We want to build a surveillance drone that takes off and lands vertically but cruises on a wing. The customers are patrol crews watching pipelines and forests, who work from forest clearings with no runway and no catapult. Plan on 60 a year. It has to fit a 6 m square clearing when assembled. Taken apart, no section may be longer than the 2.1 m load bay of their vans, and two people should put it together with hand tools. It's a mid-priced product: it must undercut the moulded composite aircraft, but not by being unreliable.

It carries up to 2.5 kg of payload, normally a day and a thermal camera that can look all round and from the horizon to straight down, with live pictures on the ground. The cameras must survive every landing. We're aiming for 22 kg at take-off and four hours in the air on about 400 W in the cruise. The crews already have chargers for 44 V packs, so stay with that voltage. The airframe should take 3.8 g in gusts and pull-ups. It lives outdoors from -10 to 50 °C and gets caught in showers.

Our shop does sheet, plastics and machined metal. We have no composite lay-up room or oven, and at this volume there's no money for hard production moulds. Anything you can buy ready-made is fine. Tell me early if a number doesn't close, mass above all.

The designer's answer:

**What four hours and a forest clearing demand**

1. **Load cases.** At 22 kg the weight is 216 N. I size each lift rotor for 100 N, so four give 400 N, or 1.85 times the weight. At 3.8 g I put 255 N on each outer wing. For the tailplane at full throw I take 30 m/s as top speed: 0.2 m² × 550 Pa × 0.7 = 77 N, so I use 75 N.

2. **Energy.** Two packs of 44 V and 22 Ah hold 1,936 Wh. Four hours at 400 W take 1,600 Wh. Hover needs about 3.1 kW, so two hovers of 50 s take 86 Wh, and 13% is left.

**Hovering and cruising with separate drives**

3. **Four fixed rotors and a nose propeller.** A plain multirotor would empty these packs in 1,936 / 3,100 h, or 37 minutes. Tilting rotors would save the cruise motor's 0.6 kg, but add hinges that carry 100 N each, and one jam loses both ways of flying. With separate drives nothing tilts. The price is four stopped rotors dragging in the cruise.

4. **Rotor positions.** The 762 mm rotors stand 737 mm either side of the centreline, with 1,340 mm between front and rear. Their discs clear the wing by 116 mm in front and 62 mm behind, so the wing doesn't block their wash. The 630 mm propeller passes the front discs with about 44 mm in plan.

5. **Cruise drive.** A geared 1.4 kW inrunner gives 1.8 N·m at 5,500 rpm, about 1 kW, against 400 W in the cruise. Air enters through the nose plate, passes the finned can and leaves on top.

**A 4.88 m wing that fits a van**

6. **Three panels.** Two halves would be 2.44 m long, too long for the bay. A 1,535 mm centre panel and two outer panels fit: with its joiner tube an outer panel is about 1.87 m long. Each slides in on the joiner and is held by two pins with spring latches.

7. **Bending.** The 255 N acts about 724 mm out, so the joint carries 185 N·m. The joiner is a carbon tube of 29.9 × 26 mm with a section modulus of 1,124 mm³, so it sees 164 MPa. An aluminium rib near its end passes about 1 kN to the outer spar.

8. **Skins without lay-up.** Printed 1.2 mm nylon over 3.2 m² of surface would weigh 3.9 kg. Formed polycarbonate of 0.5 mm weighs 1.9 kg. It can't stand alone, so routed lattices of rigid foam back it, and bought carbon tubes carry the bending. Extra shallow stringers support the upper skin where it is pressed hardest.

**Lift arms and a tail that come off**

9. **Boom middles in aluminium.** Each 50 × 48 mm tube has slit ends that a collar squeezes onto the arm's spigot. A 3 mm key sets the rotor upright. Full thrust at the rear rotor gives 100 N × 568 mm = 57 N·m at the saddle. The section with the wire window has about 1,000 mm³ left, so the stress is about 56 MPa. The removable arms are carbon.

10. **Tail on one tube.** A 38 × 36 mm carbon tube carries the tail. A turned sleeve spreads the clamp's force over the thin wall. Just behind that sleeve, 75 N give 106 N·m, or 101 MPa.

11. **All-moving tailplane.** Its pivot is 4 mm ahead of the lift, so 75 N ask only 0.3 N·m. The servo works through a 2:1 linkage and gives 2 N·m. With a hinge coefficient of 0.25, an aileron asks 0.25 × 550 Pa × 0.77 m × (0.072 m)² = 0.55 N·m at top speed, and the rudder about 0.5 N·m, against a rated 1 N·m.

**A camera that must not be landed on**

12. **Retracting ball.** A fixed ball would need legs that reach at least 150 mm below the belly, and would drag for four hours. Instead the turret swings 90° on one shaft. Stowed, the 160 mm ball sits 20 mm above the ground line. Lowered, it hangs wholly below the belly. Stones and stumps call for long legs all the same, so this choice is open again, as the check against the brief shows.

13. **Crank and link.** A 2.5 kg payload at 135 mm asks 3.3 N·m at the shaft. The linkage passes on at most 0.93 of that, about 3.1 N·m, to the crank. The actuator gives 2 N·m rated and 5 N·m peak for a 3 s stroke. Stowed, the crank rests past dead centre against a bulkhead, so a landing shock misses the gears.

14. **Looking around.** Pan is endless through a slip ring. Tilt runs from 10° beyond the horizon to 10° past straight down.

**Pod, power and wires**

15. **Pod.** Formed shells of 0.9 mm close round laser-cut phenolic bulkheads and decks. Two keels carry these from the spine on four M5 screws. The packs slide in behind a removable nose cone. The pod lands on foam pads.

16. **Power.** Each motor controller has its own 40 A fuse. A key switch cuts the motors alone. Each servo has its own 8 V converter.

17. **Wires.** All harnesses run inside the airframe or the turret, in the wing through ribs and foam ducts, with motor supply and control signals apart. Plugs part wherever the airframe parts.

**How 60 a year are made**

- Wing, tail and pod skins: vacuum-formed polycarbonate, trimmed. The tools are cheap, and the shapes must draw without undercuts.
- Cores: rigid foam routed in halves from the chord plane, so every pocket can be cut from that plane.
- Ribs, decks, frames and horns: flat laser-cut laminate or aluminium.
- Fairings, nacelles, root ribs, tips and camera ball: printed PA12, as hollow curved shapes at this volume don't pay for moulds. The long fairings are split to fit the printer.
- Saddles and collars: milled 6061-T6. Sleeves, spigots and seats: turned.
- Bought: carbon tubes, motors, propellers, controllers, servos, packs, radios, cameras, latches and screws.

**Order of assembly and service**

1. Thread the ribs on the centre spars and fix the saddles to them. Bond lower cores and skin, then the boom tubes.
2. Lay the wiring, screw in the equipment plates, and close the upper cores and skin.
3. Add the fairings and the cruise drive.
4. Build the tail and slide it in.
5. Build the pod and turret, then hang the pod.
6. Build arms and outer wings, and plug them in.
7. Slide in the packs, close the nose and fit the propellers.

The lift controllers and radios come out from below on their plates, the aileron and rudder servos with their covers. The pod's upper shell lifts off once the pod is unplugged and unscrewed.

**Check against the brief**

None of the changes named below is in the model that follows yet. The legs, the mass, the wing's load test and the sums still owed below hold up its release.

- 6 m clearing: met, 4.88 m span and about 2.9 m over the front rotors and tail.
- 2.1 m load bay: met, longest section about 1.87 m.
- Hand-tool assembly by two: to be tested. The joints are latches, plugs and screws. The new legs reach below the belly on which the aircraft is put together, so they must plug in last, under a lifted wing.
- **22 kg at take-off: missed on the present estimate.** The pieces add up to about 25 kg, with a camera turret that is lighter than the full 2.5 kg payload, plus 1 kg of wire. Sheet, foam and aluminium cost this against lay-up. Thrust is still 1.55 times the weight at 26.3 kg. At least 4.3 kg must come off, and the new legs' mass on top; the four hours and 3.8 g hang on it too. Lighter shells can't save that alone, as all the formed skins weigh some 3.3 kg: 1.9 on the wing, 0.4 on the tail and 1 on the pod. Would you pay an outside shop to lay up the shells and also the fairings, nacelles, ribs and decks, if their weights close the gap?
- Four hours at 400 W: missed at the present mass, though it holds on paper at 22 kg if the legs' drag costs no more than some 62 W, which would use up the reserve. Power goes with mass to the 1.5, so 26.3 kg would need about 520 W and give some 3.5 hours with no reserve. The 400 W is itself an estimate: the drag of the stopped rotors and the lowered ball has to be worked out, and so has the charge that cold packs lose.
- 44 V packs: met.
- 2.5 kg payload: the retraction stays within peak torque but above the rated torque. To be tested, once the actuator's maker allows 3.1 N·m for the stroke at 50 °C; if not, a stronger one goes in.
- All-round view, horizon to straight down: met in level flight with the ball lowered, but for the strips that the new legs will hide. In a bank of more than 10° the horizon on the low wing's side is out of reach. So I set the autopilot to hold the bank to 10° when the horizon matters, in wider circles.
- Cameras safe on every landing: on flat ground the stowed ball stays clear, as the 9 mm pads squeezed flat still leave 11 mm, but the shock on the cameras has to be worked out. Missed otherwise. A stone or stump over 20 mm high, or 11 mm with the pads squeezed, can reach the ball through its open bay, and a failed retraction lands on it. Four legs under the lift motors, in place of the two short ones at the rear, must take the landing and hold even the lowered ball above stones and stumps. They add mass and drag and cross the camera's view; their length and the arms' strength have to be worked out. A fixed ball could stand on them too, so the retraction must save enough drag on the way out and home to earn its weight, or go.
- Live pictures: radios fitted, range to be tested.
- 3.8 g: missed at the present mass, as the same lift means only 3.2 g at 26.3 kg. At 22 kg it is to be tested: I estimate 0.27 to 0.32% strain in the upper skin, which buckles at 0.33%. The wing must also hold 1.5 times that load, the usual airframe margin, or 383 N on each outer panel. By the same estimate the upper skin is then at 0.41 to 0.48% and has buckled, so the test must show that the spars hold without its help. The outer panels' lift then puts 383 N × 1.45 m / 1,520 mm³ = 365 MPa on the main spar at the spine rib. I must first get the tube's compressive strength from its maker, and thicken the wall if it falls short.
- -10 to 50 °C and showers: to be tested. The pod and tail have drains, but rain can enter by the scoop and the open camera bay, so the circuit boards must be coated.
- Price: not costed. Parts and hours at 60 a year must be priced against the moulded composite aircraft.
- Reliability: not shown. Four rotors can't hold the hover when one fails, so a back-up such as paired motors has to be worked out, with its mass.

Two more points stay open. It stands on a belly 252 mm wide, so a wing tip touches at about 11° of roll. With rotors turning, that can hurt someone; the four legs widen the stand to 1.47 m. The balance point is only some 30 mm ahead of the neutral point, so a different payload needs a new balance check, and so do the new legs.

design.py (build123d, millimetres) builds the pieces and their assembly, and ends with product, the parts list, where each made piece names the folder of its shop programs. Its other words: bodies: what moves as one, the first standing still; joins: how the copies of a body hold; joints: a tree, each at 0 in the pose drawn; stops: copies that meet at the end of a range; loops: pins that close a linkage; order: each copy with the way it comes from, and how far; show: about six seconds of the product at work; yearly: how many are made in a year; spec: the ratings, loads, sizes and flows of such a product; drives: what moves each axis; tools: tool points with their payload; balances: it walks, flies, swims or balances; harnesses: wires and cables with their ends, holds and runs, cut to length. Part 1 of 5:

FILE: design.py
"""VTOL fixed-wing surveillance drone. x runs to the left wing tip, y aft from the leading edge, z up from the belly pad."""
import math
from bisect import bisect
from collections import namedtuple
from functools import cache
from itertools import accumulate

from build123d import *


# Laminates
SKIN = 0.5
SHELL = 0.9
RIB, PLATE = 2, 3
WALL = 1.2  # printed fairings
BOND, SEAM = 0.12, 0.09  # glue line, and half the one between two skins
LIP = 8  # spigot of a tip or cap inside the skins
TUBE_FIT = 0.3  # room on the diameter for glue and for an unground carbon tube's scatter
CORE_CHORD, CORE_CORNER, THROUGH = 0.92, 4, 40  # a core's share of the chord, its pockets' corners, the depth of a window
CORE_RIB, CORE_STRINGER, CORE_SHALLOW, CORE_NOSE = 5, 3, 7, 7  # what the windows leave of the rigid foam

# Lifting surfaces: span, leading edge, chord and thickness at root and tip, camber
Panel = namedtuple("Panel", "span le chord thick camber")
CHORD, WING_Z, WING_JOINT, DIHEDRAL = 400, 385, 768, 2.5
CENTRE = Panel(WING_JOINT - 0.5, (0, 0), (CHORD, CHORD), (52, 52), 0.02)
OUTER = Panel(1620, (0, 80), (CHORD, 206), (52, 27), 0.02)
FIN = Panel(460, (1474, 1605), (371, 240), (43, 25), 0)
TAILPLANE = Panel(420, (1735, 1750), (260, 172), (26, 17), 0)
TIP_SPAN, TIP_BEVEL, TIP_LIGHT_Y, TIP_VENT, LIGHT_BOARD = 38, 30, 180, 47, (36, 11)
SPAR_Y, SPAR_Z, SPAR_D, SPAR_BORE = 108, 11, 34, 30
JOINER_D, JOINER_BORE, JOINER_REACH = SPAR_BORE - 0.1, 26, 200
REAR_SPAR_Y, REAR_SPAR_Z, REAR_SPAR_D = 312, 5, 14
OUTER_SPAR_Y, OUTER_SPAR_Z, OUTER_SPAR_D, TIP_SPAR_D = 143, 5, 28, 18
OUTER_SPAR_END, SPAR_LAP = 820, 90
ROOT_RIB_T, ROOT_BOSS, JOINER_RIB_X, JOINER_RIB_T = 8, 22, 194, 5
SPINE_RIB_X, CENTRE_CORE_RIBS, OUTER_CORE_RIBS = 38, (135, 225, 320, 460, 610), (150, 272, 394, 575, 740, 895, 1050, 1210, 1343, 1476)
SIGNAL_Y, POWER_Y, OUTER_WIRE_Y, DUCT_FLOOR = 150, 195, 174, 6  # ways of the wires through ribs and cores
SPINE_RIB_WINDOWS = [(y, (-8, 10)) for y in ((135, 169), (183, 228))]  # for wires and plugs; the web round them carries the tail
BOOM_RIB_WINDOWS = [(y, (-DUCT_FLOOR, 12)) for y in ((135, 165), (185, 225))]  # likewise; the web carries the boom's pitching moment
END_RIB_WINDOWS, RIB_WINDOW_R = [((180, 218), (-4, 20))], 6
BAY_STRINGER_Y, TRUNK_HOLDS_X = 130, (375, 540)  # the signal wires are bonded to this stringer, clear of the bay's frame
PIN_D, PIN_Z, PIN_REACH, PIN_SHANK, PIN_GROOVES = 6, 4, 24, 20, (-16, -11)  # wing locating pins
LATCH_X, LATCH_Z = 752, 15.5  # their latches

# Control surfaces: length, nose radius, chord behind the hinge
Flap = namedtuple("Flap", "length nose chord")
AILERON, RUDDER = Flap(770, 9.5, 72), Flap(456, 9, 88)
AILERON_X, FLAP_GAP, AXLE_D, AXLE_OUT = 405, 2, 8, 12
AILERON_HORN, RUDDER_HORN = 39, 140  # from the surface's inner end to the face that the ball link bears on
HORN_NOTCH = ((-10, 5), (-25, 0))  # room for the horn and its ball link in the fixed skin
BRACKET_SCREWS = (14, 35)  # ahead of the hinge
BRACKET_X, BRACKET_W = 13, 12  # from the aileron's end to its bracket's screws, and the bracket's width
EYE_TONGUE = ((-44, 0), (-3, 6))  # of the middle hinge
RUDDER_Y, FIN_Z, FIN_CAP = 1757, 430, 70
SERVO_ARM, HORN_T, HORN_LEAN, LINK_Z = 22, 3, 15, 5
TAIL_CRANK = 11  # the arm's inner hole
AILERON_ROD, RUDDER_ROD, TAIL_ROD = 86, 85, 132  # between the balls
SERVO_EARS, SERVO_EAR_Z = (-31, 11.5), -9  # 15 mm wing servo
SERVO_COVER, SERVO_COVER_SHIFT = (122, 82), (33, -9)
SERVO_COVER_SCREWS = [(-53, -33), (-17, -33), (53, -33), (53, 33), (-17, 33)]
SENSOR_COVER, SENSOR_AT = (80, 82), (653, 180)
SENSOR_COVER_SCREWS = [(x, y) for x in (-32, 32) for y in (-33, 33)]
COVER_T, FRAME_T, FRAME_LAP = 1.2, 3, 6
PROBE_DROP, PROBE_LENGTH, PROBE_D, STATIC_RING = 32, 379, 12, (314, 322)
PITOT_D, PITOT_ENDS, SENSOR_PORTS = 3, (-14, PROBE_LENGTH + 10), [(0, -4), (0, 4)]

# Equipment plates under the centre wing, by side: left 1, right -1
BAY_X = {1: (257, 577), -1: (-577, -335)}
BAY_Y, BAY_CHORD, BAY_T = 213, 146, 1.5
ESC_X, ESC_Y, ESC_SIZE, ESC_SCREWS = 501, (-20, 34), (98, 36, 16), 55
RADIO_X, RADIO_Y = {1: 357, -1: -387}, {1: -24, -1: 10}
RADIO_SCREWS = {1: (86, 47), -1: (40, 82)}
STUB_AT, WHIP_AT, JACK_NUT = (538, -50), (-507, 7), 2
RECEIVER_AT = (320, 36)

# Booms and lift rotors
BOOM_X, BOOM_Z, BOOM_D, BOOM_BORE = 737, 352, 50, 48
BOOM_ENDS, BOOM_SADDLE_Y, BOOM_WINDOW = (-50, 480), (45, 275), (140, 262)
ROTOR_Y, ROTOR_D = (-497, 843), 762
ROTOR_ANGLES = (123, 62, 80, 40)  # left front, left rear, right front, right rear
COLLAR_D, COLLAR_L, COLLAR_SCREW, SLIT = 60, 20, 35, 2.5
FAIRING_R, FAIRING_SPLIT = 30.5, 100
SADDLE_T, BOOM_SADDLE_W = 10, 55
SADDLE_TAPS = {4: ((4, 9), (3.3, 11.5)), 5: ((5, 11), (4.2, 14))}  # thread and drill: size and depth
SPIGOT_IN, SPIGOT_FLANGE, SPIGOT_BONDED, KEY_AT = 70, 2, 40, 42
NACELLE_ROOT = (112, -172)  # from the motor's axis to the arm tube, front and rear
FRONT_NACELLE = [(-95, 33, -30, 30, 2.6), (-40, 34, -31, 30, 2.8), (0, 34, -31, 30, 2.8), (45, 32, -30, 29, 2.5), (80, 27, -27, 27, 2.2), (NACELLE_ROOT[0], 25, -25, 25, 2)]
REAR_NACELLE = [(NACELLE_ROOT[1], 25, -25, 25, 2), (-110, 29, -28, 27, 2.3), (-55, 33, -31, 30, 2.7), (0, 34, -31, 30, 2.8), (50, 32, -28, 29, 2.6), (100, 23, -15, 26, 2.3), (135, 12, 0, 22, 2), (155, 3, 11, 17, 2)]
NACELLE_TOP, SEAT_FLANGE, SEAT_D = 31, 2, 62
SEAT_SPIGOT, SEAT_BORE, LEDGE_T, BACKING_D, BACKING_W, BACKING_T = 50, 30, 4, 57, 41, 2
MOTOR_D, MOTOR_H, MOTOR_SCREWS, DRAIN_AT = 92, 34, 30, 60
HUB_H, HUB_CIRCLE, CLAMP_PLATE_T = 10, 23, 3
LEG_ROOT, LEG_FOOT, LEG_DEPTH = (-168, 42), (-174, 4), 180

# Spine, cruise drive and tail
SPINE_Z, NOSE_TUBE_D, TAIL_TUBE_D = 352, 60, 38
NOSE_TUBE, TAIL_TUBE = (-345, 85), (255, 1600)
TAIL_SLEEVE_D, TAIL_SLEEVE_L, PINCH_Z, SLIDING = 41, 70, 324, 0.05
NOSE_SADDLE_Y, TAIL_SADDLE_Y, SPINE_SADDLE_W = (24, 72), (245, 345), 70
POD_SCREW_Z, HANGER_W, TAIL_SADDLE_W = 311, 43.9, 52
NOSE_PLATE_Y, NOSE_PLATE_D, NOSE_PLATE_T = -506, 72, 5
HOUSING_D, HOUSING_SEAM, HOUSING_SCREWS, HOUSING_END = 66, -51, -77, -86
CRUISE_SCREWS, CRUISE_PILOT, DRIVER_SCREW, TOMMY_HOLE = 32, 22, 18, 26
VENT_CIRCLE, VENT_D, OUTLET_AT, OUTLET_D, OUTLET_ANGLES = 52, 9, -146, 16, (50, 90, 130)  # cooling air
PROPELLER_D, PROPELLER_SEAT, PROPELLER_HUB, PROPELLER_ANGLE = 630, 38, 12, -40
SPINNER_D, SPINNER_L = 36, 48
PYLON = [(-105, 33, 319, 385, 2, 352), (-65, 36, 285, 389, 2.5, 356), (-20, 40, 252, 391, (3, 3.5), 364), (40, 41, 245, 392, 4, 368), (250, 41, 245, 392, 4, 368),
         (370, 41, 245, 387, 4, 368), (420, 35, 270, 384, (3.4, 2.8), 364), (475, 24, 329, 383, (3, 2), 358)]  # y, half width, bottom, top, fullness, widest line
ROOT_FILLET, PYLON_SPLIT = 110, 137
FLEX_ROOM = 2  # the pylon is only a fairing: pod and tubes flex without bearing on it
FIN_SLEEVE_Y, FIN_END_Y = 1450, 1826
VENTRAL_TOP, VENTRAL_NOSE, VENTRAL_HEEL = (1462, 328), (1590, 178), (1824, 212)
VENTRAL_DRAIN = 10  # behind the ventral fin's lowest corner
TAILPLANE_Z, ROCKER_Y, TAIL_CENTRE, TAIL_NOTCH, TAIL_TIP = 380, 1842, 27, 18, 58
TAIL_PIVOT_Y = 1792  # at 23% of the mean chord, 4 ahead of the tailplane's lift: it trails, and 75 N ask 0.3 N m
TAIL_SPAR_Y, TAIL_SPAR_D, TAIL_SPAR_L, PIVOT_D, PIVOT_SCREW_X = 1850, 10, 710, 12, 18
ROCKER_W, ROCKER_TOP, ROCKER_TONGUE, ROCKER_SCREWS = 50, 14, 26, (76, 101)
FIN_SPAR, FIN_SPAR_D, FIN_CORE_RIBS = ((1552, 385), (1652, 895)), 12, (100, 180, 260, 355)

# Pod
POD_NOSE, POD_SEAM, POD_FULL, POD_TAIL = -452, -240, (-190, 390), 733
POD_HALF, POD_BELLY, POD_WAIST, POD_TOP = 136, 9, 100, 296
BULKHEAD_Y = (-220, 86, 400)
TRAY_Z, DECK_Z, ROOF_Z, KEEL_X, KEEL_Z = 24, 128, 184, 23.5, (258, 286)
KEEL_TIE_Y, KEEL_TIE_Z, KEEL_TIE_HALF = [BULKHEAD_Y[1] + face * (PLATE + BOND) for face in (-1, 1)], (266, 280), (66, 48)  # half lengths below and above
TAB_X, TAB_W, COMB_Z, COMB_FINGERS = 60, 24, 214, (0, 16, 30, 44, 59)
BATTERY, BATTERY_X, BATTERY_Y, BATTERY_FRAME_Y = (76, 236, 90), 39, -128, (-175, -36)
TRAY_W, STOP_TAB, STRAP_X, STRAP_Z, STRAP_W, STRAP_T = 180, (40, 64), (79, 91), 66, 25, 1.5
POWER_BOARD, POWER_BOARD_Y, AUTOPILOT, AUTOPILOT_Y, BOARD_LIFT, BOARD_T = (164, 150), -128, (116, 84), 10, 10, 1.6
CRUISE_ESC_AT, SWITCH_AT, VIDEO_Y, VIDEO_SCREWS = (-106, -40), (108, -30, 150), 330, (60, 50)
SCOOP_AT, SCOOP_D, SCOOP_L = (-133, -203, 115), 27, (31, 24)
DUCT_W, DUCT_Z = 37, 117.5
HATCH_T = 1
CONE_SCREW_Y, SEAM_SCREW_Z = -258, 108
RAIL_Y, RAIL_L, RAIL_Z, RAIL_SCREWS, TAIL_RAIL, TAIL_RAIL_SCREW = (-52, 250), 270, (92, 115), 115, (403, 690), 600
OPENING, OPENING_R, OPENING_Y = (174, 256), 80, 240
BELLY_PAD = [(-208, -122, 83), (-130, 8, 76), (-110, -28, 126), (0, 82, 83)]  # from, to, half width
REAR_PAD, SKID, PAD_TOP, PAD_SEAMS = (335, 392, 97), (520, 700, 22), 26, (-130, -9)

# Camera turret, about the ball's centre: z toward the pan motor, the windows toward -y
BALL_AT, BALL_R, BALL_WALL, BALL_HALF, BALL_SPLIT = (0, 272, 100), 80, 1.6, 55, 32
WINDOWS = [(52, 19, 73.3), (44, -26, 74.6)]  # diameter, angle, radius of the seat
CHEEK, YOKE_BOSS, YOKE_TOP, PAN_MOTOR_H, PAN_TRAY_T = (56.5, 60), 63, 94, 24, 4
RETRACT_AT, SIDE_PLATE_X, TRAY_TIE = (-44, 128), 74, (-27, -28)
BALL_SCREWS = [(x, z) for x in (-36, 36) for z in (-52, 52)]
CAMERA_SCREWS = [(-16, 9), (16, 41), (-13, -48), (13, -22)]
LEVER, LEVER_T, LINK, LINK_T, CRANK_T, OVER_CENTRE = 45, 8, 80, 5, 5, 4  # retraction linkage
ACTUATOR_SCREWS, HORN_CIRCLE, BEARING_SCREWS = [(y, z) for y in (-13, 13) for z in (-11, 39)], 15, [(-17, 12), (17, 12)]
TILT_CIRCLE, TILT_HUB_CIRCLE, TRUNNION_CIRCLE, PAN_CIRCLE, CAP_SCREWS, TRAY_SCREWS = 51, 14, 25, 44, 38, 24

CUT = Mode.SUBTRACT
X, Y, Z = Vector(1, 0, 0), Vector(0, 1, 0), Vector(0, 0, 1)


# ---------------------------------------------------------------- features

def rod(d, start, end, mode=Mode.ADD, d_end=None):
    """A round boss, or a cone, from one point to another."""
    way = Vector(end) - Vector(start)
    plane = Plane(Vector(start), z_dir=way)
    add(Solid.make_cone(d / 2, d_end / 2, way.length, plane) if d_end else Solid.make_cylinder(d / 2, way.length, plane), mode=mode)


def bore(d, start, end):
    rod(d, start, end, CUT)


def holes(d, spots, z0, z1):
    for x, y in spots:
        bore(d, (x, y, z0), (x, y, z1))


def slab(x, y, z):
    (x0, x1), (y0, y1), (z0, z1) = (sorted(v) if isinstance(v, tuple) else (-v / 2, v / 2) for v in (x, y, z))
    return Solid.make_box(x1 - x0, y1 - y0, z1 - z0, Plane((x0, y0, z0)))


def block(x, y, z, mode=Mode.ADD, at=Location()):
    """A square boss or pocket; each size is a centred width or a pair of limits."""
    add(at * slab(x, y, z), mode=mode)


def turned(*profile):
    """Revolves a profile of (diameter, z) about Z."""
    with BuildSketch(Plane.XZ) as half:
        Polygon(*[(d / 2, z) for d, z in profile], align=None)
    revolve(half.sketch, Axis.Z)


def pane(u, v, radius=0, mode=Mode.ADD):
    """A rectangle in a sketch, sized as for block."""
    (u0, u1), (v0, v1) = (sorted(w) if isinstance(w, tuple) else (-w / 2, w / 2) for w in (u, v))
    with Locations(((u0 + u1) / 2, (v0 + v1) / 2)):
        if radius:
            RectangleRounded(u1 - u0, v1 - v0, radius, mode=mode)
        else:
            Rectangle(u1 - u0, v1 - v0, mode=mode)


def discs(d, spots, mode=CUT):
    with Locations(*spots):
        Circle(d / 2, mode=mode)


def circle_of(d, count, first=0):
    return [(d / 2 * math.cos(a), d / 2 * math.sin(a)) for a in (math.radians(first + k * 360 / count) for k in range(count))]


def corners(w, h, x=0, y=0):
    return [(x + i * w / 2, y + j * h / 2) for i in (-1, 1) for j in (-1, 1)]


def frame(origin, z=Z, x=None):
    """The place with that origin, Z and X."""
    z = Vector(z).normalized()
    x = Vector(x) if x is not None else X if abs(z.X) < 0.9 else Y
    return Plane(Vector(origin), x - z * x.dot(z), z).location


def point(place, *p):
    return (place * Pos(*p)).position


def way(place, *v):
    return point(place, *v) - place.position


def opposite(place):
    """The same place on the right side, for a piece that is mirrored or symmetric about its YZ plane."""
    flip = lambda v: Vector(-v.X, v.Y, v.Z)
    return frame(flip(place.position), flip(way(place, Z)), -flip(way(place, X)))


def other_hand(shape):
    with BuildPart() as part:
        add(shape)
        mirror(about=Plane.YZ, mode=Mode.REPLACE)
    return part.part


def tube(d, inside, length):
    with BuildPart() as part:
        with BuildSketch():
            Circle(d / 2)
            Circle(inside / 2, mode=CUT)
        extrude(amount=length)
    return part.part


def spline(points):
    return Edge.make_spline([Vector(p) for p in points], parameters=steps(0, 1, len(points) - 1))


def closed(*runs):
    """A closed outline: a spline through each run of points, and straight lines from one run to the next."""
    edges = []
    for run, following in zip(runs, (*runs[1:], runs[0])):
        if len(run) > 1:
            edges.append(spline(run))
        if (Vector(run[-1]) - Vector(following[0])).length > 1e-6:
            edges.append(Edge.make_line(run[-1], following[0]))
    return Wire(edges)


def steps(a, b, count):
    return [a + (b - a) * k / count for k in range(count + 1)]


def solve(f, a, b):
    rising = f(b) > f(a)
    for _ in range(40):
        a, b = (a, (a + b) / 2) if (f((a + b) / 2) > 0) == rising else ((a + b) / 2, b)
    return a


# ---------------------------------------------------------------- sockets of bought units

Socket = namedtuple("Socket", "plug mouth at out row")


def jst(family, pins, at, out=Z, row=X):
    return Socket(f"JST {family} {pins}", (1.25 * pins + 1.5, 4.4, 3.2) if family == "GH" else (2 * pins + 2, 4.7, 4.7), at, out, row)


POWER_PINS = {"XT90": (4.5, (-5.45, 5.45)), "XT60": (3.5, (-3.6, 3.6)), "MR60": (3.5, (-5.5, 0, 5.5))}
SOCKETS = {
    "Battery": {"out": Socket("XT90", (21.2, 10.2, 10.2), (0, -BATTERY[1] / 2, 66), -Y, X)},
    "Motor controller": {"supply": Socket("XT60", (15.7, 8.4, 8.2), (-ESC_SIZE[0] / 2, 0, 10.5), -X, Y), "phases": Socket("MR60", (19.2, 8.2, 8.2), (ESC_SIZE[0] / 2, 0, 10.5), X, Y),
                         "signal": jst("GH", 2, (-30, 0, ESC_SIZE[2]))},
    "Servo": {"signal": Socket("Nano-Fit 1x3", (8.7, 4.2, 6.2), (0, -27.5, -24), -Y, Z)},
    "Command radio": {"data": jst("GH", 4, (-30, -20, 14)), "aerial 1": Socket("U.FL", (3.2, 3.2, 1), (38, -20, 14), Z, Y)},
    "Data radio": {"data": jst("GH", 4, (12, -38, 14)), "network": jst("GH", 5, (25, 0, 9), X, Y),
                   "aerial 1": Socket("U.FL", (3.2, 3.2, 1), (-8, -41, 14), Z, Y), "aerial 2": Socket("U.FL", (3.2, 3.2, 1), (-8, -3, 14), Z, Y)},
    "Video processor": {"supply": jst("PH", 4, (-24, -30, 10), -Y), "network": jst("GH", 5, (-10, -30, 10), -Y), "turret": jst("GH", 12, (7, -30, 10), -Y), "pan": jst("GH", 4, (25, -30, 10), -Y)},
    "Satellite receiver": {"in": jst("GH", 4, (22, 8, 7), X, Y), "out": jst("GH", 4, (22, -8, 7), X, Y)},
    "Airspeed sensor": {"bus": jst("GH", 4, (0, 8, 12))},
    "Compass": {"bus": jst("GH", 4, (0, 8, 12))},
    "Retract motor": {"bus": jst("PH", 4, (0, 30, -44), -Z)},
    "Pan motor": {"bus": jst("GH", 4, (31, 0, YOKE_TOP + 14), X, Y)},
    "Daylight camera": {"turret": jst("GH", 6, (-2, BALL_SPLIT, 10), Y), "tilt": jst("GH", 4, (-2, BALL_SPLIT, 24), Y)},
    "Thermal camera": {"turret": jst("GH", 6, (-2, BALL_SPLIT, -28), Y)},
}


def sockets(name):
    for socket in SOCKETS[name].values():
        block(*socket.mouth[:2], (-socket.mouth[2], 1), CUT, frame(*socket[2:]))
        d, pins = POWER_PINS.get(socket.plug, (0, ()))
        for x in pins:
            rod(d, *(point(frame(*socket[2:]), x, 0, z) for z in (-socket.mouth[2], -0.5)))


# ---------------------------------------------------------------- aerofoils

Foil = namedtuple("Foil", "le chord thick camber")


def station(panel, x):
    return Foil(*(a + (b - a) * x / panel.span for a, b in panel[1:4]), panel.camber)


def foil_point(foil, u, side, inset=0.0):
    """(y, z) on the upper (side 1) or lower surface of a four-digit section, at u squared of its chord, moved inward by inset."""
    def on(u):
        s = u * u
        half = 5 * foil.thick * (0.2969 * u - 0.126 * s - 0.3516 * s**2 + 0.2843 * s**3 - 0.1036 * s**4) + 0.4 * s
        return foil.le + s * foil.chord, side * half + 4.9 * foil.camber * foil.chord * s * (1 - s) * (1 - 0.4 * s)
    (y, z), (y0, z0), (y1, z1) = on(u), on(u - 1e-5), on(u + 1e-5)
    k = side * inset / math.hypot(y1 - y0, z1 - z0)
    return y + k * (z1 - z0), z - k * (y1 - y0)


def foil_u(foil, y, side, inset=0.0):
    return solve(lambda u: foil_point(foil, u, side, inset)[0] - y, 0, 1.2)


def surface(panel, x, y, side, inset=0.0):
    foil = station(panel, x)
    return Vector(x, y, foil_point(foil, foil_u(foil, y, side, inset), side, inset)[1])


def foil_wire(foil, x, inset=0.0, end=None):
    """The whole section at x, cut off square at y = end."""
    last = {side: foil_u(foil, end, side, inset) if end else 1 for side in (1, -1)}
    upper, lower = ([(x, *foil_point(foil, u, side, inset)) for u in steps(0, last[side], 18)] for side in (1, -1))
    return closed(upper[::-1], lower)


def thin_end(foil, inset, least=2.0):
    """Where the room inside a section has narrowed to least."""
    u = solve(lambda u: foil_point(foil, u, 1, inset)[1] - foil_point(foil, u, -1, inset)[1] - least, 0.6, 1)
    return foil.le + u * u * foil.chord


def panel_body(panel, x0, x1, inset=0.0, end=None):
    ends = [end or (thin_end(station(panel, x), inset) if inset > 0 else None) for x in (x0, x1)]
    return Solid.make_loft([foil_wire(station(panel, x), x, inset, e) for x, e in zip((x0, x1), ends)], True)


def skin_wire(panel, x, side):
    foil = station(panel, x)
    edge = lambda inset, a, b: solve(lambda u: side * foil_point(foil, u, side, inset)[1] - SEAM, a, b)
    outside = [(x, *foil_point(foil, u, side)) for u in steps(edge(0, 0, 0.3), 1, 20)]
    inside = [(x, *foil_point(foil, u, side, SKIN)) for u in steps(edge(SKIN, 0.7, 1.1), edge(SKIN, 0, 0.3), 20)]
    return closed(outside, [(x, outside[-1][1], side * SEAM)], inside)


def skin(panel, x0, x1, side):
    """One skin of a panel; the two meet in a glue line on the chord plane."""
    add(Solid.make_loft([skin_wire(panel, x, side) for x in (x0, x1)], True))


def rib(panel, x, thick, rounds=(), windows=(), between=None):
    """A flat rib with round holes (d, y, z) for tubes, and windows (limits of y, limits of z) that the wires pass."""
    foil = station(panel, x + thick / 2)
    with BuildPart() as part:
        with BuildSketch(Plane.YZ):
            add(Face(Plane.YZ.to_local_coords(foil_wire(foil, 0, SKIN + BOND, thin_end(foil, SKIN + BOND, 4)))))
            for d, y, z in rounds:
                discs(d, [(y, z)])
            for y, z in windows:
                pane(y, z, RIB_WINDOW_R, CUT)
            if between:
                pane(between, 200, mode=Mode.INTERSECT)
        extrude(amount=thick / 2, both=True)
    return part.part


Core = namedtuple("Core", "panel ends windows grooves pockets")  # a groove is a tube's diameter and two points of its axis
Pocket = namedtuple("Pocket", "x y depths at", defaults=[Location()])  # depths above and below the chord plane


def lattice(panel, ends, ribs, stringers, rear=lambda x: math.inf, pressed=0):
    """Windows that leave a nose, ribs and stringers, and a strip ahead of rear.
    Out to pressed, shallow stringers halve the windows under the upper skin's crown: it buckles at 0.33% of strain, and 3.8 g give 0.27 to 0.32%."""
    places, windows = (ends[0] + CORE_RIB / 2, *ribs, ends[1] - CORE_RIB / 2), []
    for x0, x1 in zip(places, places[1:]):
        foil = station(panel, x1)
        front, back = foil.le + CORE_NOSE, min(foil.le + CORE_CHORD * foil.chord, rear(x1)) - CORE_STRINGER
        for a, b in zip((-math.inf, *stringers), (*stringers, math.inf)):
            y0, y1 = max(a + CORE_STRINGER / 2, round(front)), min(b - CORE_STRINGER / 2, round(back))
            x, middle = (x0 + CORE_RIB / 2, x1 - CORE_RIB / 2), (y0 + y1) / 2
            height = surface(panel, x1, middle, 1, SKIN).Z
            if x1 <= pressed and y1 - y0 > 6 * CORE_CORNER and height > 0.45 * foil.thick:
                windows += [Pocket(x, (y0, y1), (round(height - CORE_SHALLOW), THROUGH)),
                            Pocket(x, (y0, middle - CORE_STRINGER / 2), (THROUGH, 0)), Pocket(x, (middle + CORE_STRINGER / 2, y1), (THROUGH, 0))]
            elif y1 - y0 > 2 * CORE_CORNER:
                windows.append(Pocket(x, (y0, y1), (THROUGH, THROUGH)))
    return windows


def core_curve(panel, x, side):
    return [(x, *foil_point(station(panel, x), u, side, SKIN + BOND)) for u in steps(0, math.sqrt(CORE_CHORD), 20)]


def core_half(core, side):
    """A rigid foam lattice from the chord plane to one skin: it backs the skin and the seam at the nose, and takes the air load to the spars."""
    with BuildPart() as part:
        curves = [core_curve(core.panel, x, side) for x in core.ends]
        add(Solid.make_loft([closed(curve, [(*curve[-1][:2], 0)]) for curve in curves], True))
        for d, start, end in core.grooves:
            axis = Vector(end) - Vector(start)
            with BuildSketch(Plane(frame(start, axis, Z * -side))):
                SlotCenterPoint((THROUGH, 0), (0, 0), d + TUBE_FIT)
            extrude(amount=axis.length, mode=CUT)
        for x, y, depths, at in core.pockets:
            if depths[side < 0]:
                with BuildSketch(Plane(at)):
                    pane(x, y, CORE_CORNER)
                extrude(amount=side * depths[side < 0], mode=CUT)
        for depth in sorted({window.depths[side < 0] for window in core.windows} - {0}):
            with BuildSketch():
                for x, y, depths, _ in core.windows:
                    if depths[side < 0] == depth:
                        pane(x, y, CORE_CORNER)
            extrude(amount=side * depth, mode=CUT)
    return part.part


def room_wire(foil, x, wall, end=None):
    """The section of the room inside a printed wall."""
    chord = foil.chord - 1.6 * wall - (wall + 0.2) * foil.chord / foil.thick
    return foil_wire(Foil(foil.le + 1.6 * wall, chord, foil.thick - 2 * wall, foil.camber * foil.chord / chord), x, 0, end)


def panel_room(panel, x0, x1, wall, end=None):
    return Solid.make_loft([room_wire(station(panel, x), x, wall, end) for x in (x0, x1)], True)


def tip_cap(panel, length, corner, closing, lip_end=None, hollow=None):
    """A hollow tip beyond a panel: its leading corner is round, it thins by closing, and its lip goes inside the skins."""
    foils = []
    for angle in steps(0, math.radians(84), 6):
        x = panel.span + length * math.sin(angle) / math.sin(math.radians(84))
        le, chord, thick, camber = station(panel, x)
        lost = 1 - math.cos(angle)
        foils.append((x, Foil(le + corner * lost, chord - corner * lost, thick * (1 - closing * lost), camber)))
    add(Solid.make_loft([foil_wire(foil, x) for x, foil in foils]))
    room = [(panel.span + 2, foils[0][1]), *foils[1:hollow or 5]]
    add(Solid.make_loft([room_wire(foil, x, WALL) for x, foil in room], True), mode=CUT)
    add(panel_body(panel, panel.span - LIP, panel.span + 1, SKIN + BOND, lip_end))
    add(panel_room(panel, panel.span - LIP - 1, panel.span + 3, 2.2, (lip_end or thin_end(station(panel, panel.span), 3)) - 3), mode=CUT)


# ---------------------------------------------------------------- streamlined bodies along Y

def arch(y, half, mid, high, power):
    """Half a section across Y, from one side over the top (or under the bottom) to the other. Power 2 is an ellipse, 5 nearly square."""
    turns = steps(0, math.pi, 400)
    rise = [abs(math.sin(t)) ** (2 / power) if 0 < k < 400 else 0 for k, t in enumerate(turns)]
    lean = 0.05 * min(abs(high), half)
    fine = [Vector((half - lean * r) * math.copysign(abs(math.cos(t)) ** (2 / power), math.cos(t)), y, mid + high * r) for t, r in zip(turns, rise)]
    run = [0, *accumulate((b - a).length for a, b in zip(fine, fine[1:]))]
    spots = [(bisect(run, s) - 1, s) for s in steps(0, run[-1], 16)[1:-1]]
    points = [fine[0], *(fine[i] + (fine[i + 1] - fine[i]) * ((s - run[i]) / (run[i + 1] - run[i])) for i, s in spots), fine[-1]]
    ways = [Vector(-0.055, 0, sign * math.copysign(1, high)).normalized() * (run[-1] / 16) for sign in (1, -1)]
    return Edge.make_spline(points, ways, parameters=list(range(17)), scale=False)


def section(y, half, z0, z1, above, below, mid, side=0):
    upper, lower = arch(y, half, mid, z1 - mid, above), arch(y, half, mid, z0 - mid, below)
    return Wire([upper if side > 0 else lower, Edge.make_line((-half, y, mid), (half, y, mid))] if side else [upper, lower])


def even(rows, count=20):
    """Rows at even steps, on curves that pass through the given ones and never overshoot them."""
    lengths = [math.hypot(b[0] - a[0], max(abs(v - u) for u, v in zip(a[1:4], b[1:4]))) for a, b in zip(rows, rows[1:])]
    rates = [[(v - u) / h for u, v in zip(a, b)] for a, b, h in zip(rows, rows[1:], lengths)]
    slopes = [rates[0], *([2 * p * q / (p + q) if p * q > 0 else 0 for p, q in zip(a, b)] for a, b in zip(rates, rates[1:])), rates[-1]]
    out = []
    for s in steps(0, sum(lengths), count):
        k = 0
        while k < len(lengths) - 1 and s > lengths[k]:
            s, k = s - lengths[k], k + 1
        t, h = s / lengths[k], lengths[k]
        out.append([(1 + 2 * t) * (1 - t) ** 2 * a + t * (1 - t) ** 2 * h * p + t * t * (3 - 2 * t) * b + t * t * (t - 1) * h * q for a, b, p, q in zip(rows[k], rows[k + 1], slopes[k], slopes[k + 1])])
    return out


def body(rows, wall=0.0, dome=0, count=20):
    """A smooth solid through rows (y, half width, bottom, top, fullness, widest line), smaller by wall; dome rounds its front end."""
    rows = [(r[0], r[1] - wall, r[2] + wall, r[3] - wall, *(r[4] if isinstance(r[4], tuple) else (r[4], r[4])), r[5] if len(r) > 5 else (r[2] + r[3]) / 2) for r in rows]
    if dome:
        y, half, z0, z1, above, below, mid = rows[0]
        rows = [(y + dome - (dome - wall) * math.cos(a), half * math.sin(a), mid + (z0 - mid) * math.sin(a), mid + (z1 - mid) * math.sin(a), above, below, mid) for a in steps(0.1, math.pi / 2, 10)] + rows[1:]
    return Solid.make_loft([section(*r) for r in even(rows, count)])


# ---------------------------------------------------------------- where hinges, servos and covers lie

WING = Pos(0, 0, WING_Z)
LEFT_WING = Pos(WING_JOINT, 0, WING_Z) * Rot(0, -DIHEDRAL, 0)
LEVEL = Rot(0, DIHEDRAL, 0)  # the centre wing's axes, seen from the outer panel
FIN_PLACE = frame((0, 0, FIN_Z), -X, Z)
TAIL_PLACE = Pos(0, 0, TAILPLANE_Z)


def seat(panel, x, y, size, side=-1, turn=0):
    """The plane of a cover's frame, which lies on the inside of the skin; Z points into the panel."""
    reach = [(Rot(0, 0, turn) * Pos(u, v)).position for u, v in corners(size[0] + 2 * FRAME_LAP, size[1] + 2 * FRAME_LAP)]
    a, b, c, d = (surface(panel, x + p.X, y + p.Y, side, SKIN + BOND) for p in reach)
    normal = (d - a).cross(b - c).normalized() * -side
    middle = (a + b + c + d) / 4
    return frame(middle + normal * max((p - middle).dot(normal) for p in (a, b, c, d)), normal, (c + d - a - b) * -side)


def hinge_point(x):
    foil = station(OUTER, x)
    y = foil.le + foil.chord - AILERON.chord
    return Vector(x, y, surface(OUTER, x, y - sum(BRACKET_SCREWS) / 2, -1, SKIN + BOND).Z + 11.3)


HINGE_WAY = (hinge_point(AILERON_X + AILERON.length) - hinge_point(AILERON_X)).normalized()
HINGE_SWEEP = math.degrees(math.atan2(HINGE_WAY.Y, HINGE_WAY.X))
AILERON_HINGE = frame(hinge_point(AILERON_X) + HINGE_WAY * (AILERON.length / 2), HINGE_WAY.cross(Y), HINGE_WAY)
AILERON_DROOP = -3  # along the camber line
AILERON_PLACE = AILERON_HINGE * Rot(AILERON_DROOP, 0, 0)
BRACKET_SOLE = Pos(0, -sum(BRACKET_SCREWS) / 2, -11.2) * Rot(3.9, 0, 0)
BRACKETS = [AILERON_HINGE * Pos(end * (AILERON.length / 2 + BRACKET_X), 0, 0) for end in (-1, 1)]
RUDDER_PLACE = Pos(FIN.span / 2, RUDDER_Y, 0)

Linkage = namedtuple("Linkage", "servo arm balls rod")


def linkage(horn_face, axis, toward_servo, length, outward, lean, along=Y, crank=SERVO_ARM):
    """Servo arm, pushrod and horn: the places of the servo, its arm, the two balls and the rod."""
    axis, toward = Vector(axis).normalized(), Vector(toward_servo).normalized()
    square = axis.cross(toward)
    square = square if square.dot(Vector(outward)) > 0 else -square
    arm = square * math.cos(math.radians(lean)) + toward * math.sin(math.radians(lean))
    shaft = Vector(horn_face) + toward * length - axis * LINK_Z
    balls = [p + arm * SERVO_ARM + axis * (LINK_Z + 3) for p in (shaft, shaft - toward * length)]
    shaft += arm * (SERVO_ARM - crank)
    return Linkage(frame(shaft, axis, Vector(along).cross(axis)), frame(shaft, axis, arm.cross(axis)),
                   [frame(p, axis, (toward * sign).cross(axis)) for p, sign in zip(balls, (-1, 1))], frame(balls[0] - toward * 12.5, toward))


AILERON_LINK = linkage(point(AILERON_HINGE, AILERON_HORN - AILERON.length / 2, 0, 0), -HINGE_WAY, way(AILERON_HINGE * Rot(4.3, 0, 0), -Y), AILERON_ROD, -Z, HORN_LEAN, way(Rot(3.3, 0, 0), Y))
RUDDER_LINK = linkage(point(RUDDER_PLACE, RUDDER_HORN - RUDDER.length / 2, 0, 0), -X, way(Rot(-4, 0, 0), -Y), RUDDER_ROD, Z, HORN_LEAN, way(Rot(-2.5, 0, 0), Y))
TAIL_LINK = linkage((-ROCKER_W / 2, TAIL_PIVOT_Y, SPINE_Z), -X, -Y, TAIL_ROD, -Z, HORN_LEAN, crank=TAIL_CRANK)
AILERON_SEAT, RUDDER_SEAT = (seat(panel, *tuple(link.servo.position + way(Rot(0, 0, turn), *SERVO_COVER_SHIFT, 0))[:2], SERVO_COVER, side, turn)
                             for panel, link, side, turn in ((OUTER, AILERON_LINK, -1, HINGE_SWEEP), (FIN, RUDDER_LINK, 1, 0)))
SENSOR_SEAT = seat(OUTER, *SENSOR_AT, SENSOR_COVER)
BAY_SEAT = seat(CENTRE, 0, BAY_Y, (100, BAY_CHORD))
TIP_FACE = frame((OUTER.span + TIP_SPAN, TIP_LIGHT_Y, 4), way(Rot(0, TIP_BEVEL, 0), X), Y)


def in_plan(place):
    """The place on the chord plane that lies over or under this one."""
    return frame((place.position.X, place.position.Y, 0), Z, way(place, X))


def cover_window(place, size):
    """The cut-out that a cover lies in."""
    with BuildSketch(Plane(in_plan(place))) as outline:
        RectangleRounded(size[0] + 1, size[1] + 1, 6.5)
    extrude(outline.sketch, 40, both=True, mode=CUT)


def frame_pocket(place, size, depths=(0, THROUGH)):
    return Pocket(size[0] + 2 * FRAME_LAP + 2, size[1] + 2 * FRAME_LAP + 2, depths, in_plan(place))


Hatch = namedtuple("Hatch", "place size screws")
PYLON_HATCH = Hatch(frame((40.5, 166, 326), way(Rot(0, 2, 0), X), Y), (146, 66), corners(136, 56))
FIN_HATCH = Hatch(frame((20.7, 1628, 343), way(Rot(0, 0, 2.5), X), Y), (58, 62), [(0, -26), (0, 26)])


def hatch_frame(hatch):
    """A flat rim round a window in a printed wall, with bosses for heat-set inserts."""
    place, (width, height), screws = hatch
    with BuildSketch(Plane(place)) as rim:
        pane(width, height, 5)
    extrude(rim.sketch, -3)
    with BuildSketch(Plane(place)) as window:
        pane(width - 14, height - 18, 8)
    extrude(window.sketch, 9, both=True, mode=CUT)
    for x, y in screws:
        rod(7.6, point(place, x, y, -1), point(place, x, y, -5))
        bore(4, point(place, x, y, 0), point(place, x, y, -5))


def hatch_cover(hatch):
    with BuildPart() as part:
        with BuildSketch():
            pane(*hatch.size, 5)
            discs(3.4, hatch.screws)
        extrude(amount=HATCH_T)
    return part.part


def bay_screws(side):
    x0, x1 = BAY_X[side]
    return [(x, y) for x in (x0 + 8, x1 - 8, *([436] if side > 0 else [])) for y in (8 - BAY_CHORD / 2, BAY_CHORD / 2 - 8)]


def unit_screws(side):
    return [(side * ESC_X + x, y) for y in ESC_Y for x in (-ESC_SCREWS, ESC_SCREWS)] + corners(*RADIO_SCREWS[side], RADIO_X[side], RADIO_Y[side])


def antenna_spots(side):
    return [(side * STUB_AT[0], STUB_AT[1]), *([WHIP_AT] if side < 0 else [])]


def bracket_screws():
    """The hinge brackets' screws, with their heads on the lower skin."""
    spots = [point(place * BRACKET_SOLE, 0, sum(BRACKET_SCREWS) / 2 - y, 0) for place in BRACKETS for y in BRACKET_SCREWS]
    down = way(AILERON_HINGE * BRACKET_SOLE, -Z)
    return [frame(p + down * (p.Z - surface(OUTER, p.X, p.Y, -1).Z + 0.03), down) for p in spots]


# ---------------------------------------------------------------- centre wing

SPAR_HOLES = [(SPAR_D + TUBE_FIT, SPAR_Y, SPAR_Z), (REAR_SPAR_D + TUBE_FIT, REAR_SPAR_Y, REAR_SPAR_Z)]
BOOM_RIB_X = BOOM_X - BOOM_SADDLE_W / 2 - PLATE / 2


def make_centre_upper_skin():
    with BuildPart() as part:
        skin(CENTRE, -CENTRE.span, CENTRE.span, 1)
        holes(12, [(x, y) for x in (-LATCH_X, LATCH_X) for y in BOOM_SADDLE_Y], 0, 40)  # wing latches
    return part.part


def make_centre_lower_skin():
    with BuildPart() as part:
        skin(CENTRE, -CENTRE.span, CENTRE.span, -1)
        with BuildSketch():
            pane(SPINE_SADDLE_W + 0.4, (-20, TAIL_SADDLE_Y[1] + 11), 4)  # spine saddles and wires
            for side in (1, -1):
                pane((side * (BOOM_X - BOOM_SADDLE_W / 2 - 0.2), side * (WING_JOINT + 20)), (-20, 325), 4)  # booms
        extrude(amount=-40, mode=CUT)
        for x0, x1 in BAY_X.values():
            cover_window(BAY_SEAT * Pos((x0 + x1) / 2, 0), (x1 - x0, BAY_CHORD))
    return part.part


def make_spine_rib():
    return rib(CENTRE, 0, 2 * PLATE, SPAR_HOLES + [(4.5, y, PIN_Z) for y in NOSE_SADDLE_Y + TAIL_SADDLE_Y], SPINE_RIB_WINDOWS)


def centre_core(side):
    """From the spine rib to the boom rib, drawn on the left."""
    x0, x1 = sorted(side * x for x in BAY_X[side])
    ends, duct = (SPINE_RIB_X + PLATE + BOND, BOOM_RIB_X - PLATE / 2 - BOND), (10, DUCT_FLOOR)
    spars = ((SPAR_D, SPAR_Y, SPAR_Z), (REAR_SPAR_D, REAR_SPAR_Y, REAR_SPAR_Z))
    return Core(CENTRE, ends, lattice(CENTRE, ends, CENTRE_CORE_RIBS, (34, 70, SPAR_Y, BAY_STRINGER_Y, 171, 217, 264, REAR_SPAR_Y), pressed=WING_JOINT),
                [(d, (0, y, z), (WING_JOINT, y, z)) for d, y, z in spars],
                [*(Pocket((0, WING_JOINT), (y - 4.5, y + 4.5), (d / 2 + z + 0.2, d / 2 - z + 0.2)) for d, y, z in spars),  # channels for the glue
                 frame_pocket(BAY_SEAT * Pos((x0 + x1) / 2, 0), (x1 - x0, BAY_CHORD)), Pocket((x0, x1), (135, 278), (12, 0)), Pocket((x0, ESC_X), (135, 254), (21, 0)),  # equipment
                 Pocket((0, x0 + 10), (135, 165), duct), Pocket((0, x0 + 10), (178, 230), duct), Pocket((x1 - 10, BOOM_X), (140, 165), duct), Pocket((x1 - 10, BOOM_X), (182, 258), duct),  # wires
                 *(Pocket((30, 51), (y - 5, y + 5), (10, 2)) for y in NOSE_SADDLE_Y + TAIL_SADDLE_Y), *(Pocket((BOOM_RIB_X - 11, BOOM_X), (y - 5, y + 5), (10, 2)) for y in BOOM_SADDLE_Y)])  # screw heads


def make_left_centre_upper_core():
    return core_half(centre_core(1), 1)


def make_left_centre_lower_core():
    return core_half(centre_core(1), -1)


def make_right_centre_upper_core():
    return other_hand(core_half(centre_core(-1), 1))


def make_right_centre_lower_core():
    return other_hand(core_half(centre_core(-1), -1))


def make_boom_rib():
    return rib(CENTRE, 0, PLATE, SPAR_HOLES + [(4.5, y, PIN_Z) for y in BOOM_SADDLE_Y], BOOM_RIB_WINDOWS)


def make_end_rib():
    return rib(CENTRE, 0, PLATE, SPAR_HOLES + [(PIN_D + 0.6, y, PIN_Z) for y in BOOM_SADDLE_Y], END_RIB_WINDOWS)


def make_main_spar():
    return tube(SPAR_D, SPAR_BORE, 2 * CENTRE.span)


def make_rear_spar():
    return tube(REAR_SPAR_D, REAR_SPAR_D - 2, 2 * CENTRE.span)


def cover_frame(x, height, screws):
    """A tapped frame that is bonded inside a skin."""
    with BuildPart() as part:
        with BuildSketch():
            pane((x[0] - FRAME_LAP, x[1] + FRAME_LAP), height + 2 * FRAME_LAP, 6)
            pane((x[0] + 4, x[1] - 4), height - 8, 6, CUT)
            for u, v in screws:
                pane((u - 5, u + 5), (v - math.copysign(5, v), math.copysign(height / 2 + 2, v)), 4)
            discs(3, screws)  # M3
        extrude(amount=FRAME_T)
    return part.part


def make_left_bay_frame():
    return cover_frame(BAY_X[1], BAY_CHORD, bay_screws(1))


def make_right_bay_frame():
    return cover_frame(BAY_X[-1], BAY_CHORD, bay_screws(-1))


def bay_plate(side):
    with BuildPart() as part:
        with BuildSketch():
            pane(BAY_X[side], BAY_CHORD, 6)
            with Locations(*[(side * ESC_X, y) for y in ESC_Y]):
                RectangleRounded(ESC_SIZE[0] + 0.6, ESC_SIZE[1] + 0.6, 6.3, mode=CUT)  # heat sinks
            discs(3.4, bay_screws(side) + unit_screws(side))
            discs(6.5, antenna_spots(side))  # SMA bulkhead
        extrude(amount=-BAY_T)
    return part.part


def make_left_bay_plate():
    return bay_plate(1)


def make_right_bay_plate():
    return bay_plate(-1)


# ---------------------------------------------------------------- outer wings

def horn_notch(flap, horn):
    return tuple(x + horn - flap.length / 2 for x in HORN_NOTCH[0])


def aileron_bay(notched=False):
    """The skins end over the aileron's nose, just ahead of its hinge."""
    middle = AILERON_HINGE.position
    with BuildSketch(Plane((middle.X, middle.Y, 0), (HINGE_WAY.X, HINGE_WAY.Y, 0), Z)) as outline:
        pane(AILERON.length + 2 * FLAP_GAP + 2, (-6, 100), 2.5)
        if notched:
            pane(horn_notch(AILERON, AILERON_HORN), HORN_NOTCH[1], 2.5)
    extrude(outline.sketch, 40, both=True, mode=CUT)


@cache
def make_left_upper_skin():
    with BuildPart() as part:
        skin(OUTER, 3, OUTER.span - BOND, 1)
        aileron_bay()
    return part.part


@cache
def make_left_lower_skin():
    with BuildPart() as part:
        skin(OUTER, 3, OUTER.span - BOND, -1)
        aileron_bay(notched=True)
        cover_window(AILERON_SEAT, SERVO_COVER)
        cover_window(SENSOR_SEAT, SENSOR_COVER)
        holes(3.2, [(place.position.X, place.position.Y) for place in bracket_screws()], -12, -4)
    return part.part


def make_right_upper_skin():
    return other_hand(make_left_upper_skin())


def make_right_lower_skin():
    return other_hand(make_left_lower_skin())


@cache
def make_left_root_rib():
    """Its face stands upright against the centre wing, and so sets the dihedral."""
    with BuildPart() as part:
        add(panel_body(OUTER, -3, 3 - BOND, end=378))
        add(panel_body(OUTER, 2, ROOT_RIB_T, SKIN + BOND, end=372))
        for y in BOOM_SADDLE_Y:
            rod(14, point(LEVEL, 2, y, PIN_Z), point(LEVEL, ROOT_BOSS, y, PIN_Z))
            bore(PIN_D + 0.3, point(LEVEL, -5, y, PIN_Z), point(LEVEL, PIN_SHANK, y, PIN_Z))
        add(panel_body(OUTER, 4, ROOT_BOSS, SKIN + 0.5) & slab(100, (SPAR_Y - 19, OUTER_SPAR_Y + 18), 100))  # one block round the joiner and the spar's end
        block((-20, 0), 1000, 200, CUT, LEVEL)
        bore(JOINER_D + TUBE_FIT, point(LEVEL, -5, SPAR_Y, SPAR_Z), point(LEVEL, 30, SPAR_Y, SPAR_Z))
        bore(OUTER_SPAR_D + TUBE_FIT, (2.5, OUTER_SPAR_Y, OUTER_SPAR_Z), (30, OUTER_SPAR_Y, OUTER_SPAR_Z))
        with BuildSketch(Plane.YZ):
            pane((168, 250), (-6, 19), 8)  # the wing's plug passes here
        extrude(amount=20, both=True, mode=CUT)
    return part.part


def make_right_root_rib():
    return other_hand(make_left_root_rib())


def make_joiner_rib():
    """Passes the force at the joiner's end, 1 kN at 3.8 g, to the spar."""
    drop = JOINER_RIB_X * math.tan(math.radians(DIHEDRAL))
    rounds = [(JOINER_D + 0.5, SPAR_Y, SPAR_Z - drop), (OUTER_SPAR_D + TUBE_FIT, OUTER_SPAR_Y, OUTER_SPAR_Z)]
    return rib(OUTER, JOINER_RIB_X, JOINER_RIB_T, rounds, between=(SPAR_Y - 22, OUTER_SPAR_Y + 21))


BRACKET_FACE = AILERON.length / 2 + BRACKET_X + BRACKET_W / 2
HINGE_RIB_X = (-BRACKET_FACE - BOND - RIB / 2, PLATE / 2 + BOND + RIB / 2, BRACKET_FACE + BOND + RIB / 2)  # from the hinge's middle
WEB_FACE = -AILERON.nose - 2 - RIB


def hinge_rib(x, end):
    """Stands square to the hinge line, and carries a hinge from the spar."""
    place = AILERON_HINGE * Pos(x, 0, 0)

    def height(y, side):
        p = point(place, 0, y, 0)
        return surface(OUTER, p.X, p.Y, side, SKIN + BOND).Z - p.Z
    spar = (solve(lambda y: point(place, 0, y, 0).Y - OUTER_SPAR_Y, -300, 0), OUTER_SPAR_Z - place.position.Z)
    d = OUTER_SPAR_D if place.position.X < OUTER_SPAR_END else TIP_SPAR_D
    top, bottom = ([(y, height(y, side)) for y in steps(spar[0] - 22, end, 8)[::side]] for side in (1, -1))
    with BuildPart() as part:
        with BuildSketch(Plane.YZ):
            add(Face(closed(top, bottom)))
            discs(d + 0.5, [spar])
            pane((spar[0] + 21, spar[0] + 47), (-5, 7), 5, CUT)  # wires
        extrude(amount=RIB / 2, both=True)
    return part.part


def make_inner_hinge_rib():
    return hinge_rib(HINGE_RIB_X[0], -8)

def make_middle_hinge_rib():
    return hinge_rib(HINGE_RIB_X[1], WEB_FACE - BOND)


def make_outer_hinge_rib():
    return hinge_rib(HINGE_RIB_X[2], -8)


def outer_core():
    hinge, both_ways = in_plan(AILERON_HINGE), (THROUGH, THROUGH)
    on_spar = lambda x: (x, OUTER_SPAR_Y, OUTER_SPAR_Z)
    rib_slot = lambda x, out: Pocket((x - out * (RIB / 2 + BOND), x + out * 7.5), (round(OUTER_SPAR_Y - 28 - point(hinge, x, 0, 0).Y), 0), both_ways, hinge)
    ends, web = (ROOT_BOSS + 1, OUTER.span - LIP - BOND), lambda x: point(hinge, x - hinge.position.X, WEB_FACE, 0).Y if 0 < x - AILERON_X < AILERON.length + 50 else math.inf
    return Core(OUTER, ends, lattice(OUTER, ends, OUTER_CORE_RIBS, (36, 72, SPAR_Y, OUTER_SPAR_Y, OUTER_WIRE_Y, 212, 250, 290, 330), web, OUTER_CORE_RIBS[-3]),
                [(JOINER_D, *(point(LEVEL, x, SPAR_Y, SPAR_Z) for x in (0, JOINER_RIB_X))), (OUTER_SPAR_D, on_spar(0), on_spar(OUTER_SPAR_END)), (TIP_SPAR_D, on_spar(OUTER_SPAR_END + 5), on_spar(OUTER.span))],
                [Pocket((JOINER_RIB_X - JOINER_RIB_T / 2 - BOND, JOINER_REACH + 3), (SPAR_Y - 27, OUTER_SPAR_Y + 26), both_ways),
                 Pocket((OUTER_SPAR_END - 1, OUTER_SPAR_END + 8), (OUTER_SPAR_Y - 19, OUTER_SPAR_Y + 19), (19.5, 9.5)),  # the step in the spar
                 *(rib_slot(x, out) for x, out in zip(HINGE_RIB_X, (-1, -1, 1))),
                 *(Pocket((end * (BRACKET_FACE - 24), end * (BRACKET_FACE + 10)), (-47, 11), both_ways, hinge) for end in (-1, 1)),
                 Pocket(AILERON.length + 10, (WEB_FACE - BOND, AILERON.chord), both_ways, hinge),
                 frame_pocket(AILERON_SEAT, SERVO_COVER), Pocket(*SERVO_COVER, (9, 0), in_plan(AILERON_SEAT)), frame_pocket(SENSOR_SEAT, SENSOR_COVER), Pocket(90, 36, (18, 0), in_plan(SENSOR_SEAT)),
                 Pocket((0, 110), (OUTER_WIRE_Y - 6, 230), (16, 6)), Pocket((100, OUTER.span), (OUTER_WIRE_Y - 6, OUTER_WIRE_Y + 6), (7, 0))])  # plug and wires


@cache
def make_left_outer_upper_core():
    return core_half(outer_core(), 1)


@cache
def make_left_outer_lower_core():
    return core_half(outer_core(), -1)


def make_right_outer_upper_core():
    return other_hand(make_left_outer_upper_core())


def make_right_outer_lower_core():
    return other_hand(make_left_outer_lower_core())


def hinge_web(panel, hinge, flap, half, horn, side):
    """The strip between the skins ahead of a control surface, about the hinge's middle."""
    def height(x, side):
        p = point(hinge, x, -flap.nose - 2, 0)
        return surface(panel, p.X, p.Y, side, SKIN + BOND).Z - p.Z
    top, bottom = ([(x, height(x, side)) for x in steps(-half * side, half * side, 4)] for side in (1, -1))
    with BuildPart() as part:
        with BuildSketch(Plane.XZ):
            add(Face(closed(top, bottom)))
            pane(horn_notch(flap, horn), (0, side * 30), 2, CUT)
            if flap is AILERON:
                pane(PLATE + 2 * BOND, (EYE_TONGUE[1][0] - BOND, 30), mode=CUT)
        extrude(amount=RIB / 2, both=True)
    return part.part


def make_aileron_web():
    return hinge_web(OUTER, AILERON_HINGE, AILERON, AILERON.length / 2 - 1, AILERON_HORN, -1)


def make_wing_joiner():
    return tube(JOINER_D, JOINER_BORE, 2 * JOINER_REACH)


def make_outer_spar():
    return tube(OUTER_SPAR_D, OUTER_SPAR_D - 3, OUTER_SPAR_END - 2.5)


def make_tip_spar():
    return tube(TIP_SPAR_D, TIP_SPAR_D - 2, OUTER.span - LIP - 12 - OUTER_SPAR_END + SPAR_LAP)


def make_spar_bush():
    with BuildPart() as part:
        d = OUTER_SPAR_D - 3.1
        turned((TIP_SPAR_D + 0.1, 0), (d, 0), (d, 14.5), (d - 1, 15), (TIP_SPAR_D + 0.1, 15))
    return part.part


def make_wing_pin():
    """Bonded in the root rib with the wing joined and latched; the latch's plunger goes 4.5 into its cross hole."""
    d, latch = PIN_D, WING_JOINT - LATCH_X
    with BuildPart() as part:
        grooves = [corner for z in PIN_GROOVES for corner in ((d, z), (d - 1, z), (d - 1, z + 2), (d, z + 2))]  # they key the glue
        turned((0, -PIN_SHANK), (d, -PIN_SHANK), *grooves, (d, PIN_REACH - 2), (4, PIN_REACH), (0, PIN_REACH))
        bore(3.2, (0, -d, latch), (0, d, latch))
    return part.part


def make_wing_latch():
    with BuildPart() as part:
        turned((0, -13), (2.4, -13), (3, -12.7), (3, -8), (6, -8), (6, 0), (10, 0), (10, 10), (5, 10), (5, 12), (11, 13), (11, 16), (9, 17), (0, 17))
    return part.part


@cache
def make_left_wing_tip():
    with BuildPart() as part:
        tip_cap(OUTER, TIP_SPAN + 10, 30, 0.1, hollow=3)
        block(400, 100, (0, 60), CUT, TIP_FACE)  # bevelled from below
        bore(10, point(TIP_FACE, 0, 0, 1), point(TIP_FACE, 0, 0, -3))  # the light's wires
        bore(9, point(TIP_FACE, 0, 0, 0) - X * 22, point(TIP_FACE, 0, 0, 0))
        vent = point(TIP_FACE, TIP_VENT, -1, 0)
        rod(12, vent - way(TIP_FACE, Z), vent + way(TIP_FACE, Z) * 3, d_end=9)
        bore(3, vent - X * 22, vent + X * 8)  # the wing breathes here
    return part.part


def make_right_wing_tip():
    return other_hand(make_left_wing_tip())


def make_light_lens():
    with BuildPart() as part:
        with BuildSketch():
            SlotOverall(46, 17)
        extrude(amount=12)
        fillet(part.edges().group_by(Axis.Z)[-1], 7)
        with BuildSketch():
            SlotOverall(42, 13)
        extrude(amount=7, mode=CUT)
    return part.part


def light_board():
    with BuildPart() as part:
        with BuildSketch():
            RectangleRounded(*LIGHT_BOARD, 3)
        extrude(amount=BOARD_T)
    return part.part


def make_red_light_board():
    return light_board()


def make_green_light_board():
    return light_board()


# ---------------------------------------------------------------- ailerons and rudder

def flap_section(flap, inset=0.0):
    """A round nose on the hinge, with flat flanks to the trailing edge."""
    slope = math.asin((flap.nose - 0.5) / flap.chord)
    r = flap.nose - inset
    y, z = r * math.sin(slope), r * math.cos(slope)
    tail = (r / math.sin(slope), 0)
    return Face(Wire([Edge.make_three_point_arc((y, z), (-r, 0), (y, -z)), Edge.make_line((y, -z), tail), Edge.make_line(tail, (y, z))]))


def flap_skin(flap, slot=None):
    with BuildPart() as part:
        with BuildSketch(Plane.YZ):
            add(flap_section(flap))
            add(flap_section(flap, SKIN), mode=CUT)
            pane((-20, flap.chord), (SEAM, 20), mode=Mode.INTERSECT)
        extrude(amount=flap.length / 2, both=True)
        if slot is not None:
            with BuildSketch():
                pane((slot - 2.5, slot + 2.5), (-20, 16), 2.2)  # the horn
            extrude(amount=20, mode=CUT)
        if flap is AILERON:
            with BuildSketch():
                pane(5, (-20, 0), 2.2)  # the middle hinge
            extrude(amount=20, mode=CUT)
    return part.part


def flap_rib(flap, thick, eye=None):
    with BuildPart() as part:
        with BuildSketch(Plane.YZ):
            add(flap_section(flap, SKIN + BOND))
            pane((flap.chord * 0.7, 200), 40, mode=CUT)
            if eye:
                lug = [(-6, 0), (eye[0] - 4, eye[1]), (eye[0] + 4, eye[1]), (16, 0)]
                Polygon(*(lug if eye[1] < 0 else lug[::-1]), align=None)
                discs(9, [eye], Mode.ADD)
                discs(3, [eye])  # M3
            discs(AXLE_D + 0.2, [(0, 0)])
        extrude(amount=thick / 2, both=True)
    return part.part


def horn_eye(place, link):
    return tuple((place.inverse() * link.balls[1]).position)[1:]


AILERON_HORN_X = AILERON_HORN + HORN_T / 2 - AILERON.length / 2
RUDDER_HORN_X = RUDDER_HORN + HORN_T / 2 - RUDDER.length / 2


def make_aileron_upper_skin():
    return flap_skin(AILERON)


def make_left_aileron_lower_skin():
    return flap_skin(AILERON, -AILERON_HORN_X)


def make_right_aileron_lower_skin():
    return flap_skin(AILERON, AILERON_HORN_X)


def make_aileron_rib():
    return flap_rib(AILERON, RIB)


def make_aileron_horn():
    return flap_rib(AILERON, HORN_T, horn_eye(AILERON_PLACE, AILERON_LINK))


def make_aileron_axle():
    return tube(AXLE_D, AXLE_D - 2, AILERON.length + 2 * AXLE_OUT)
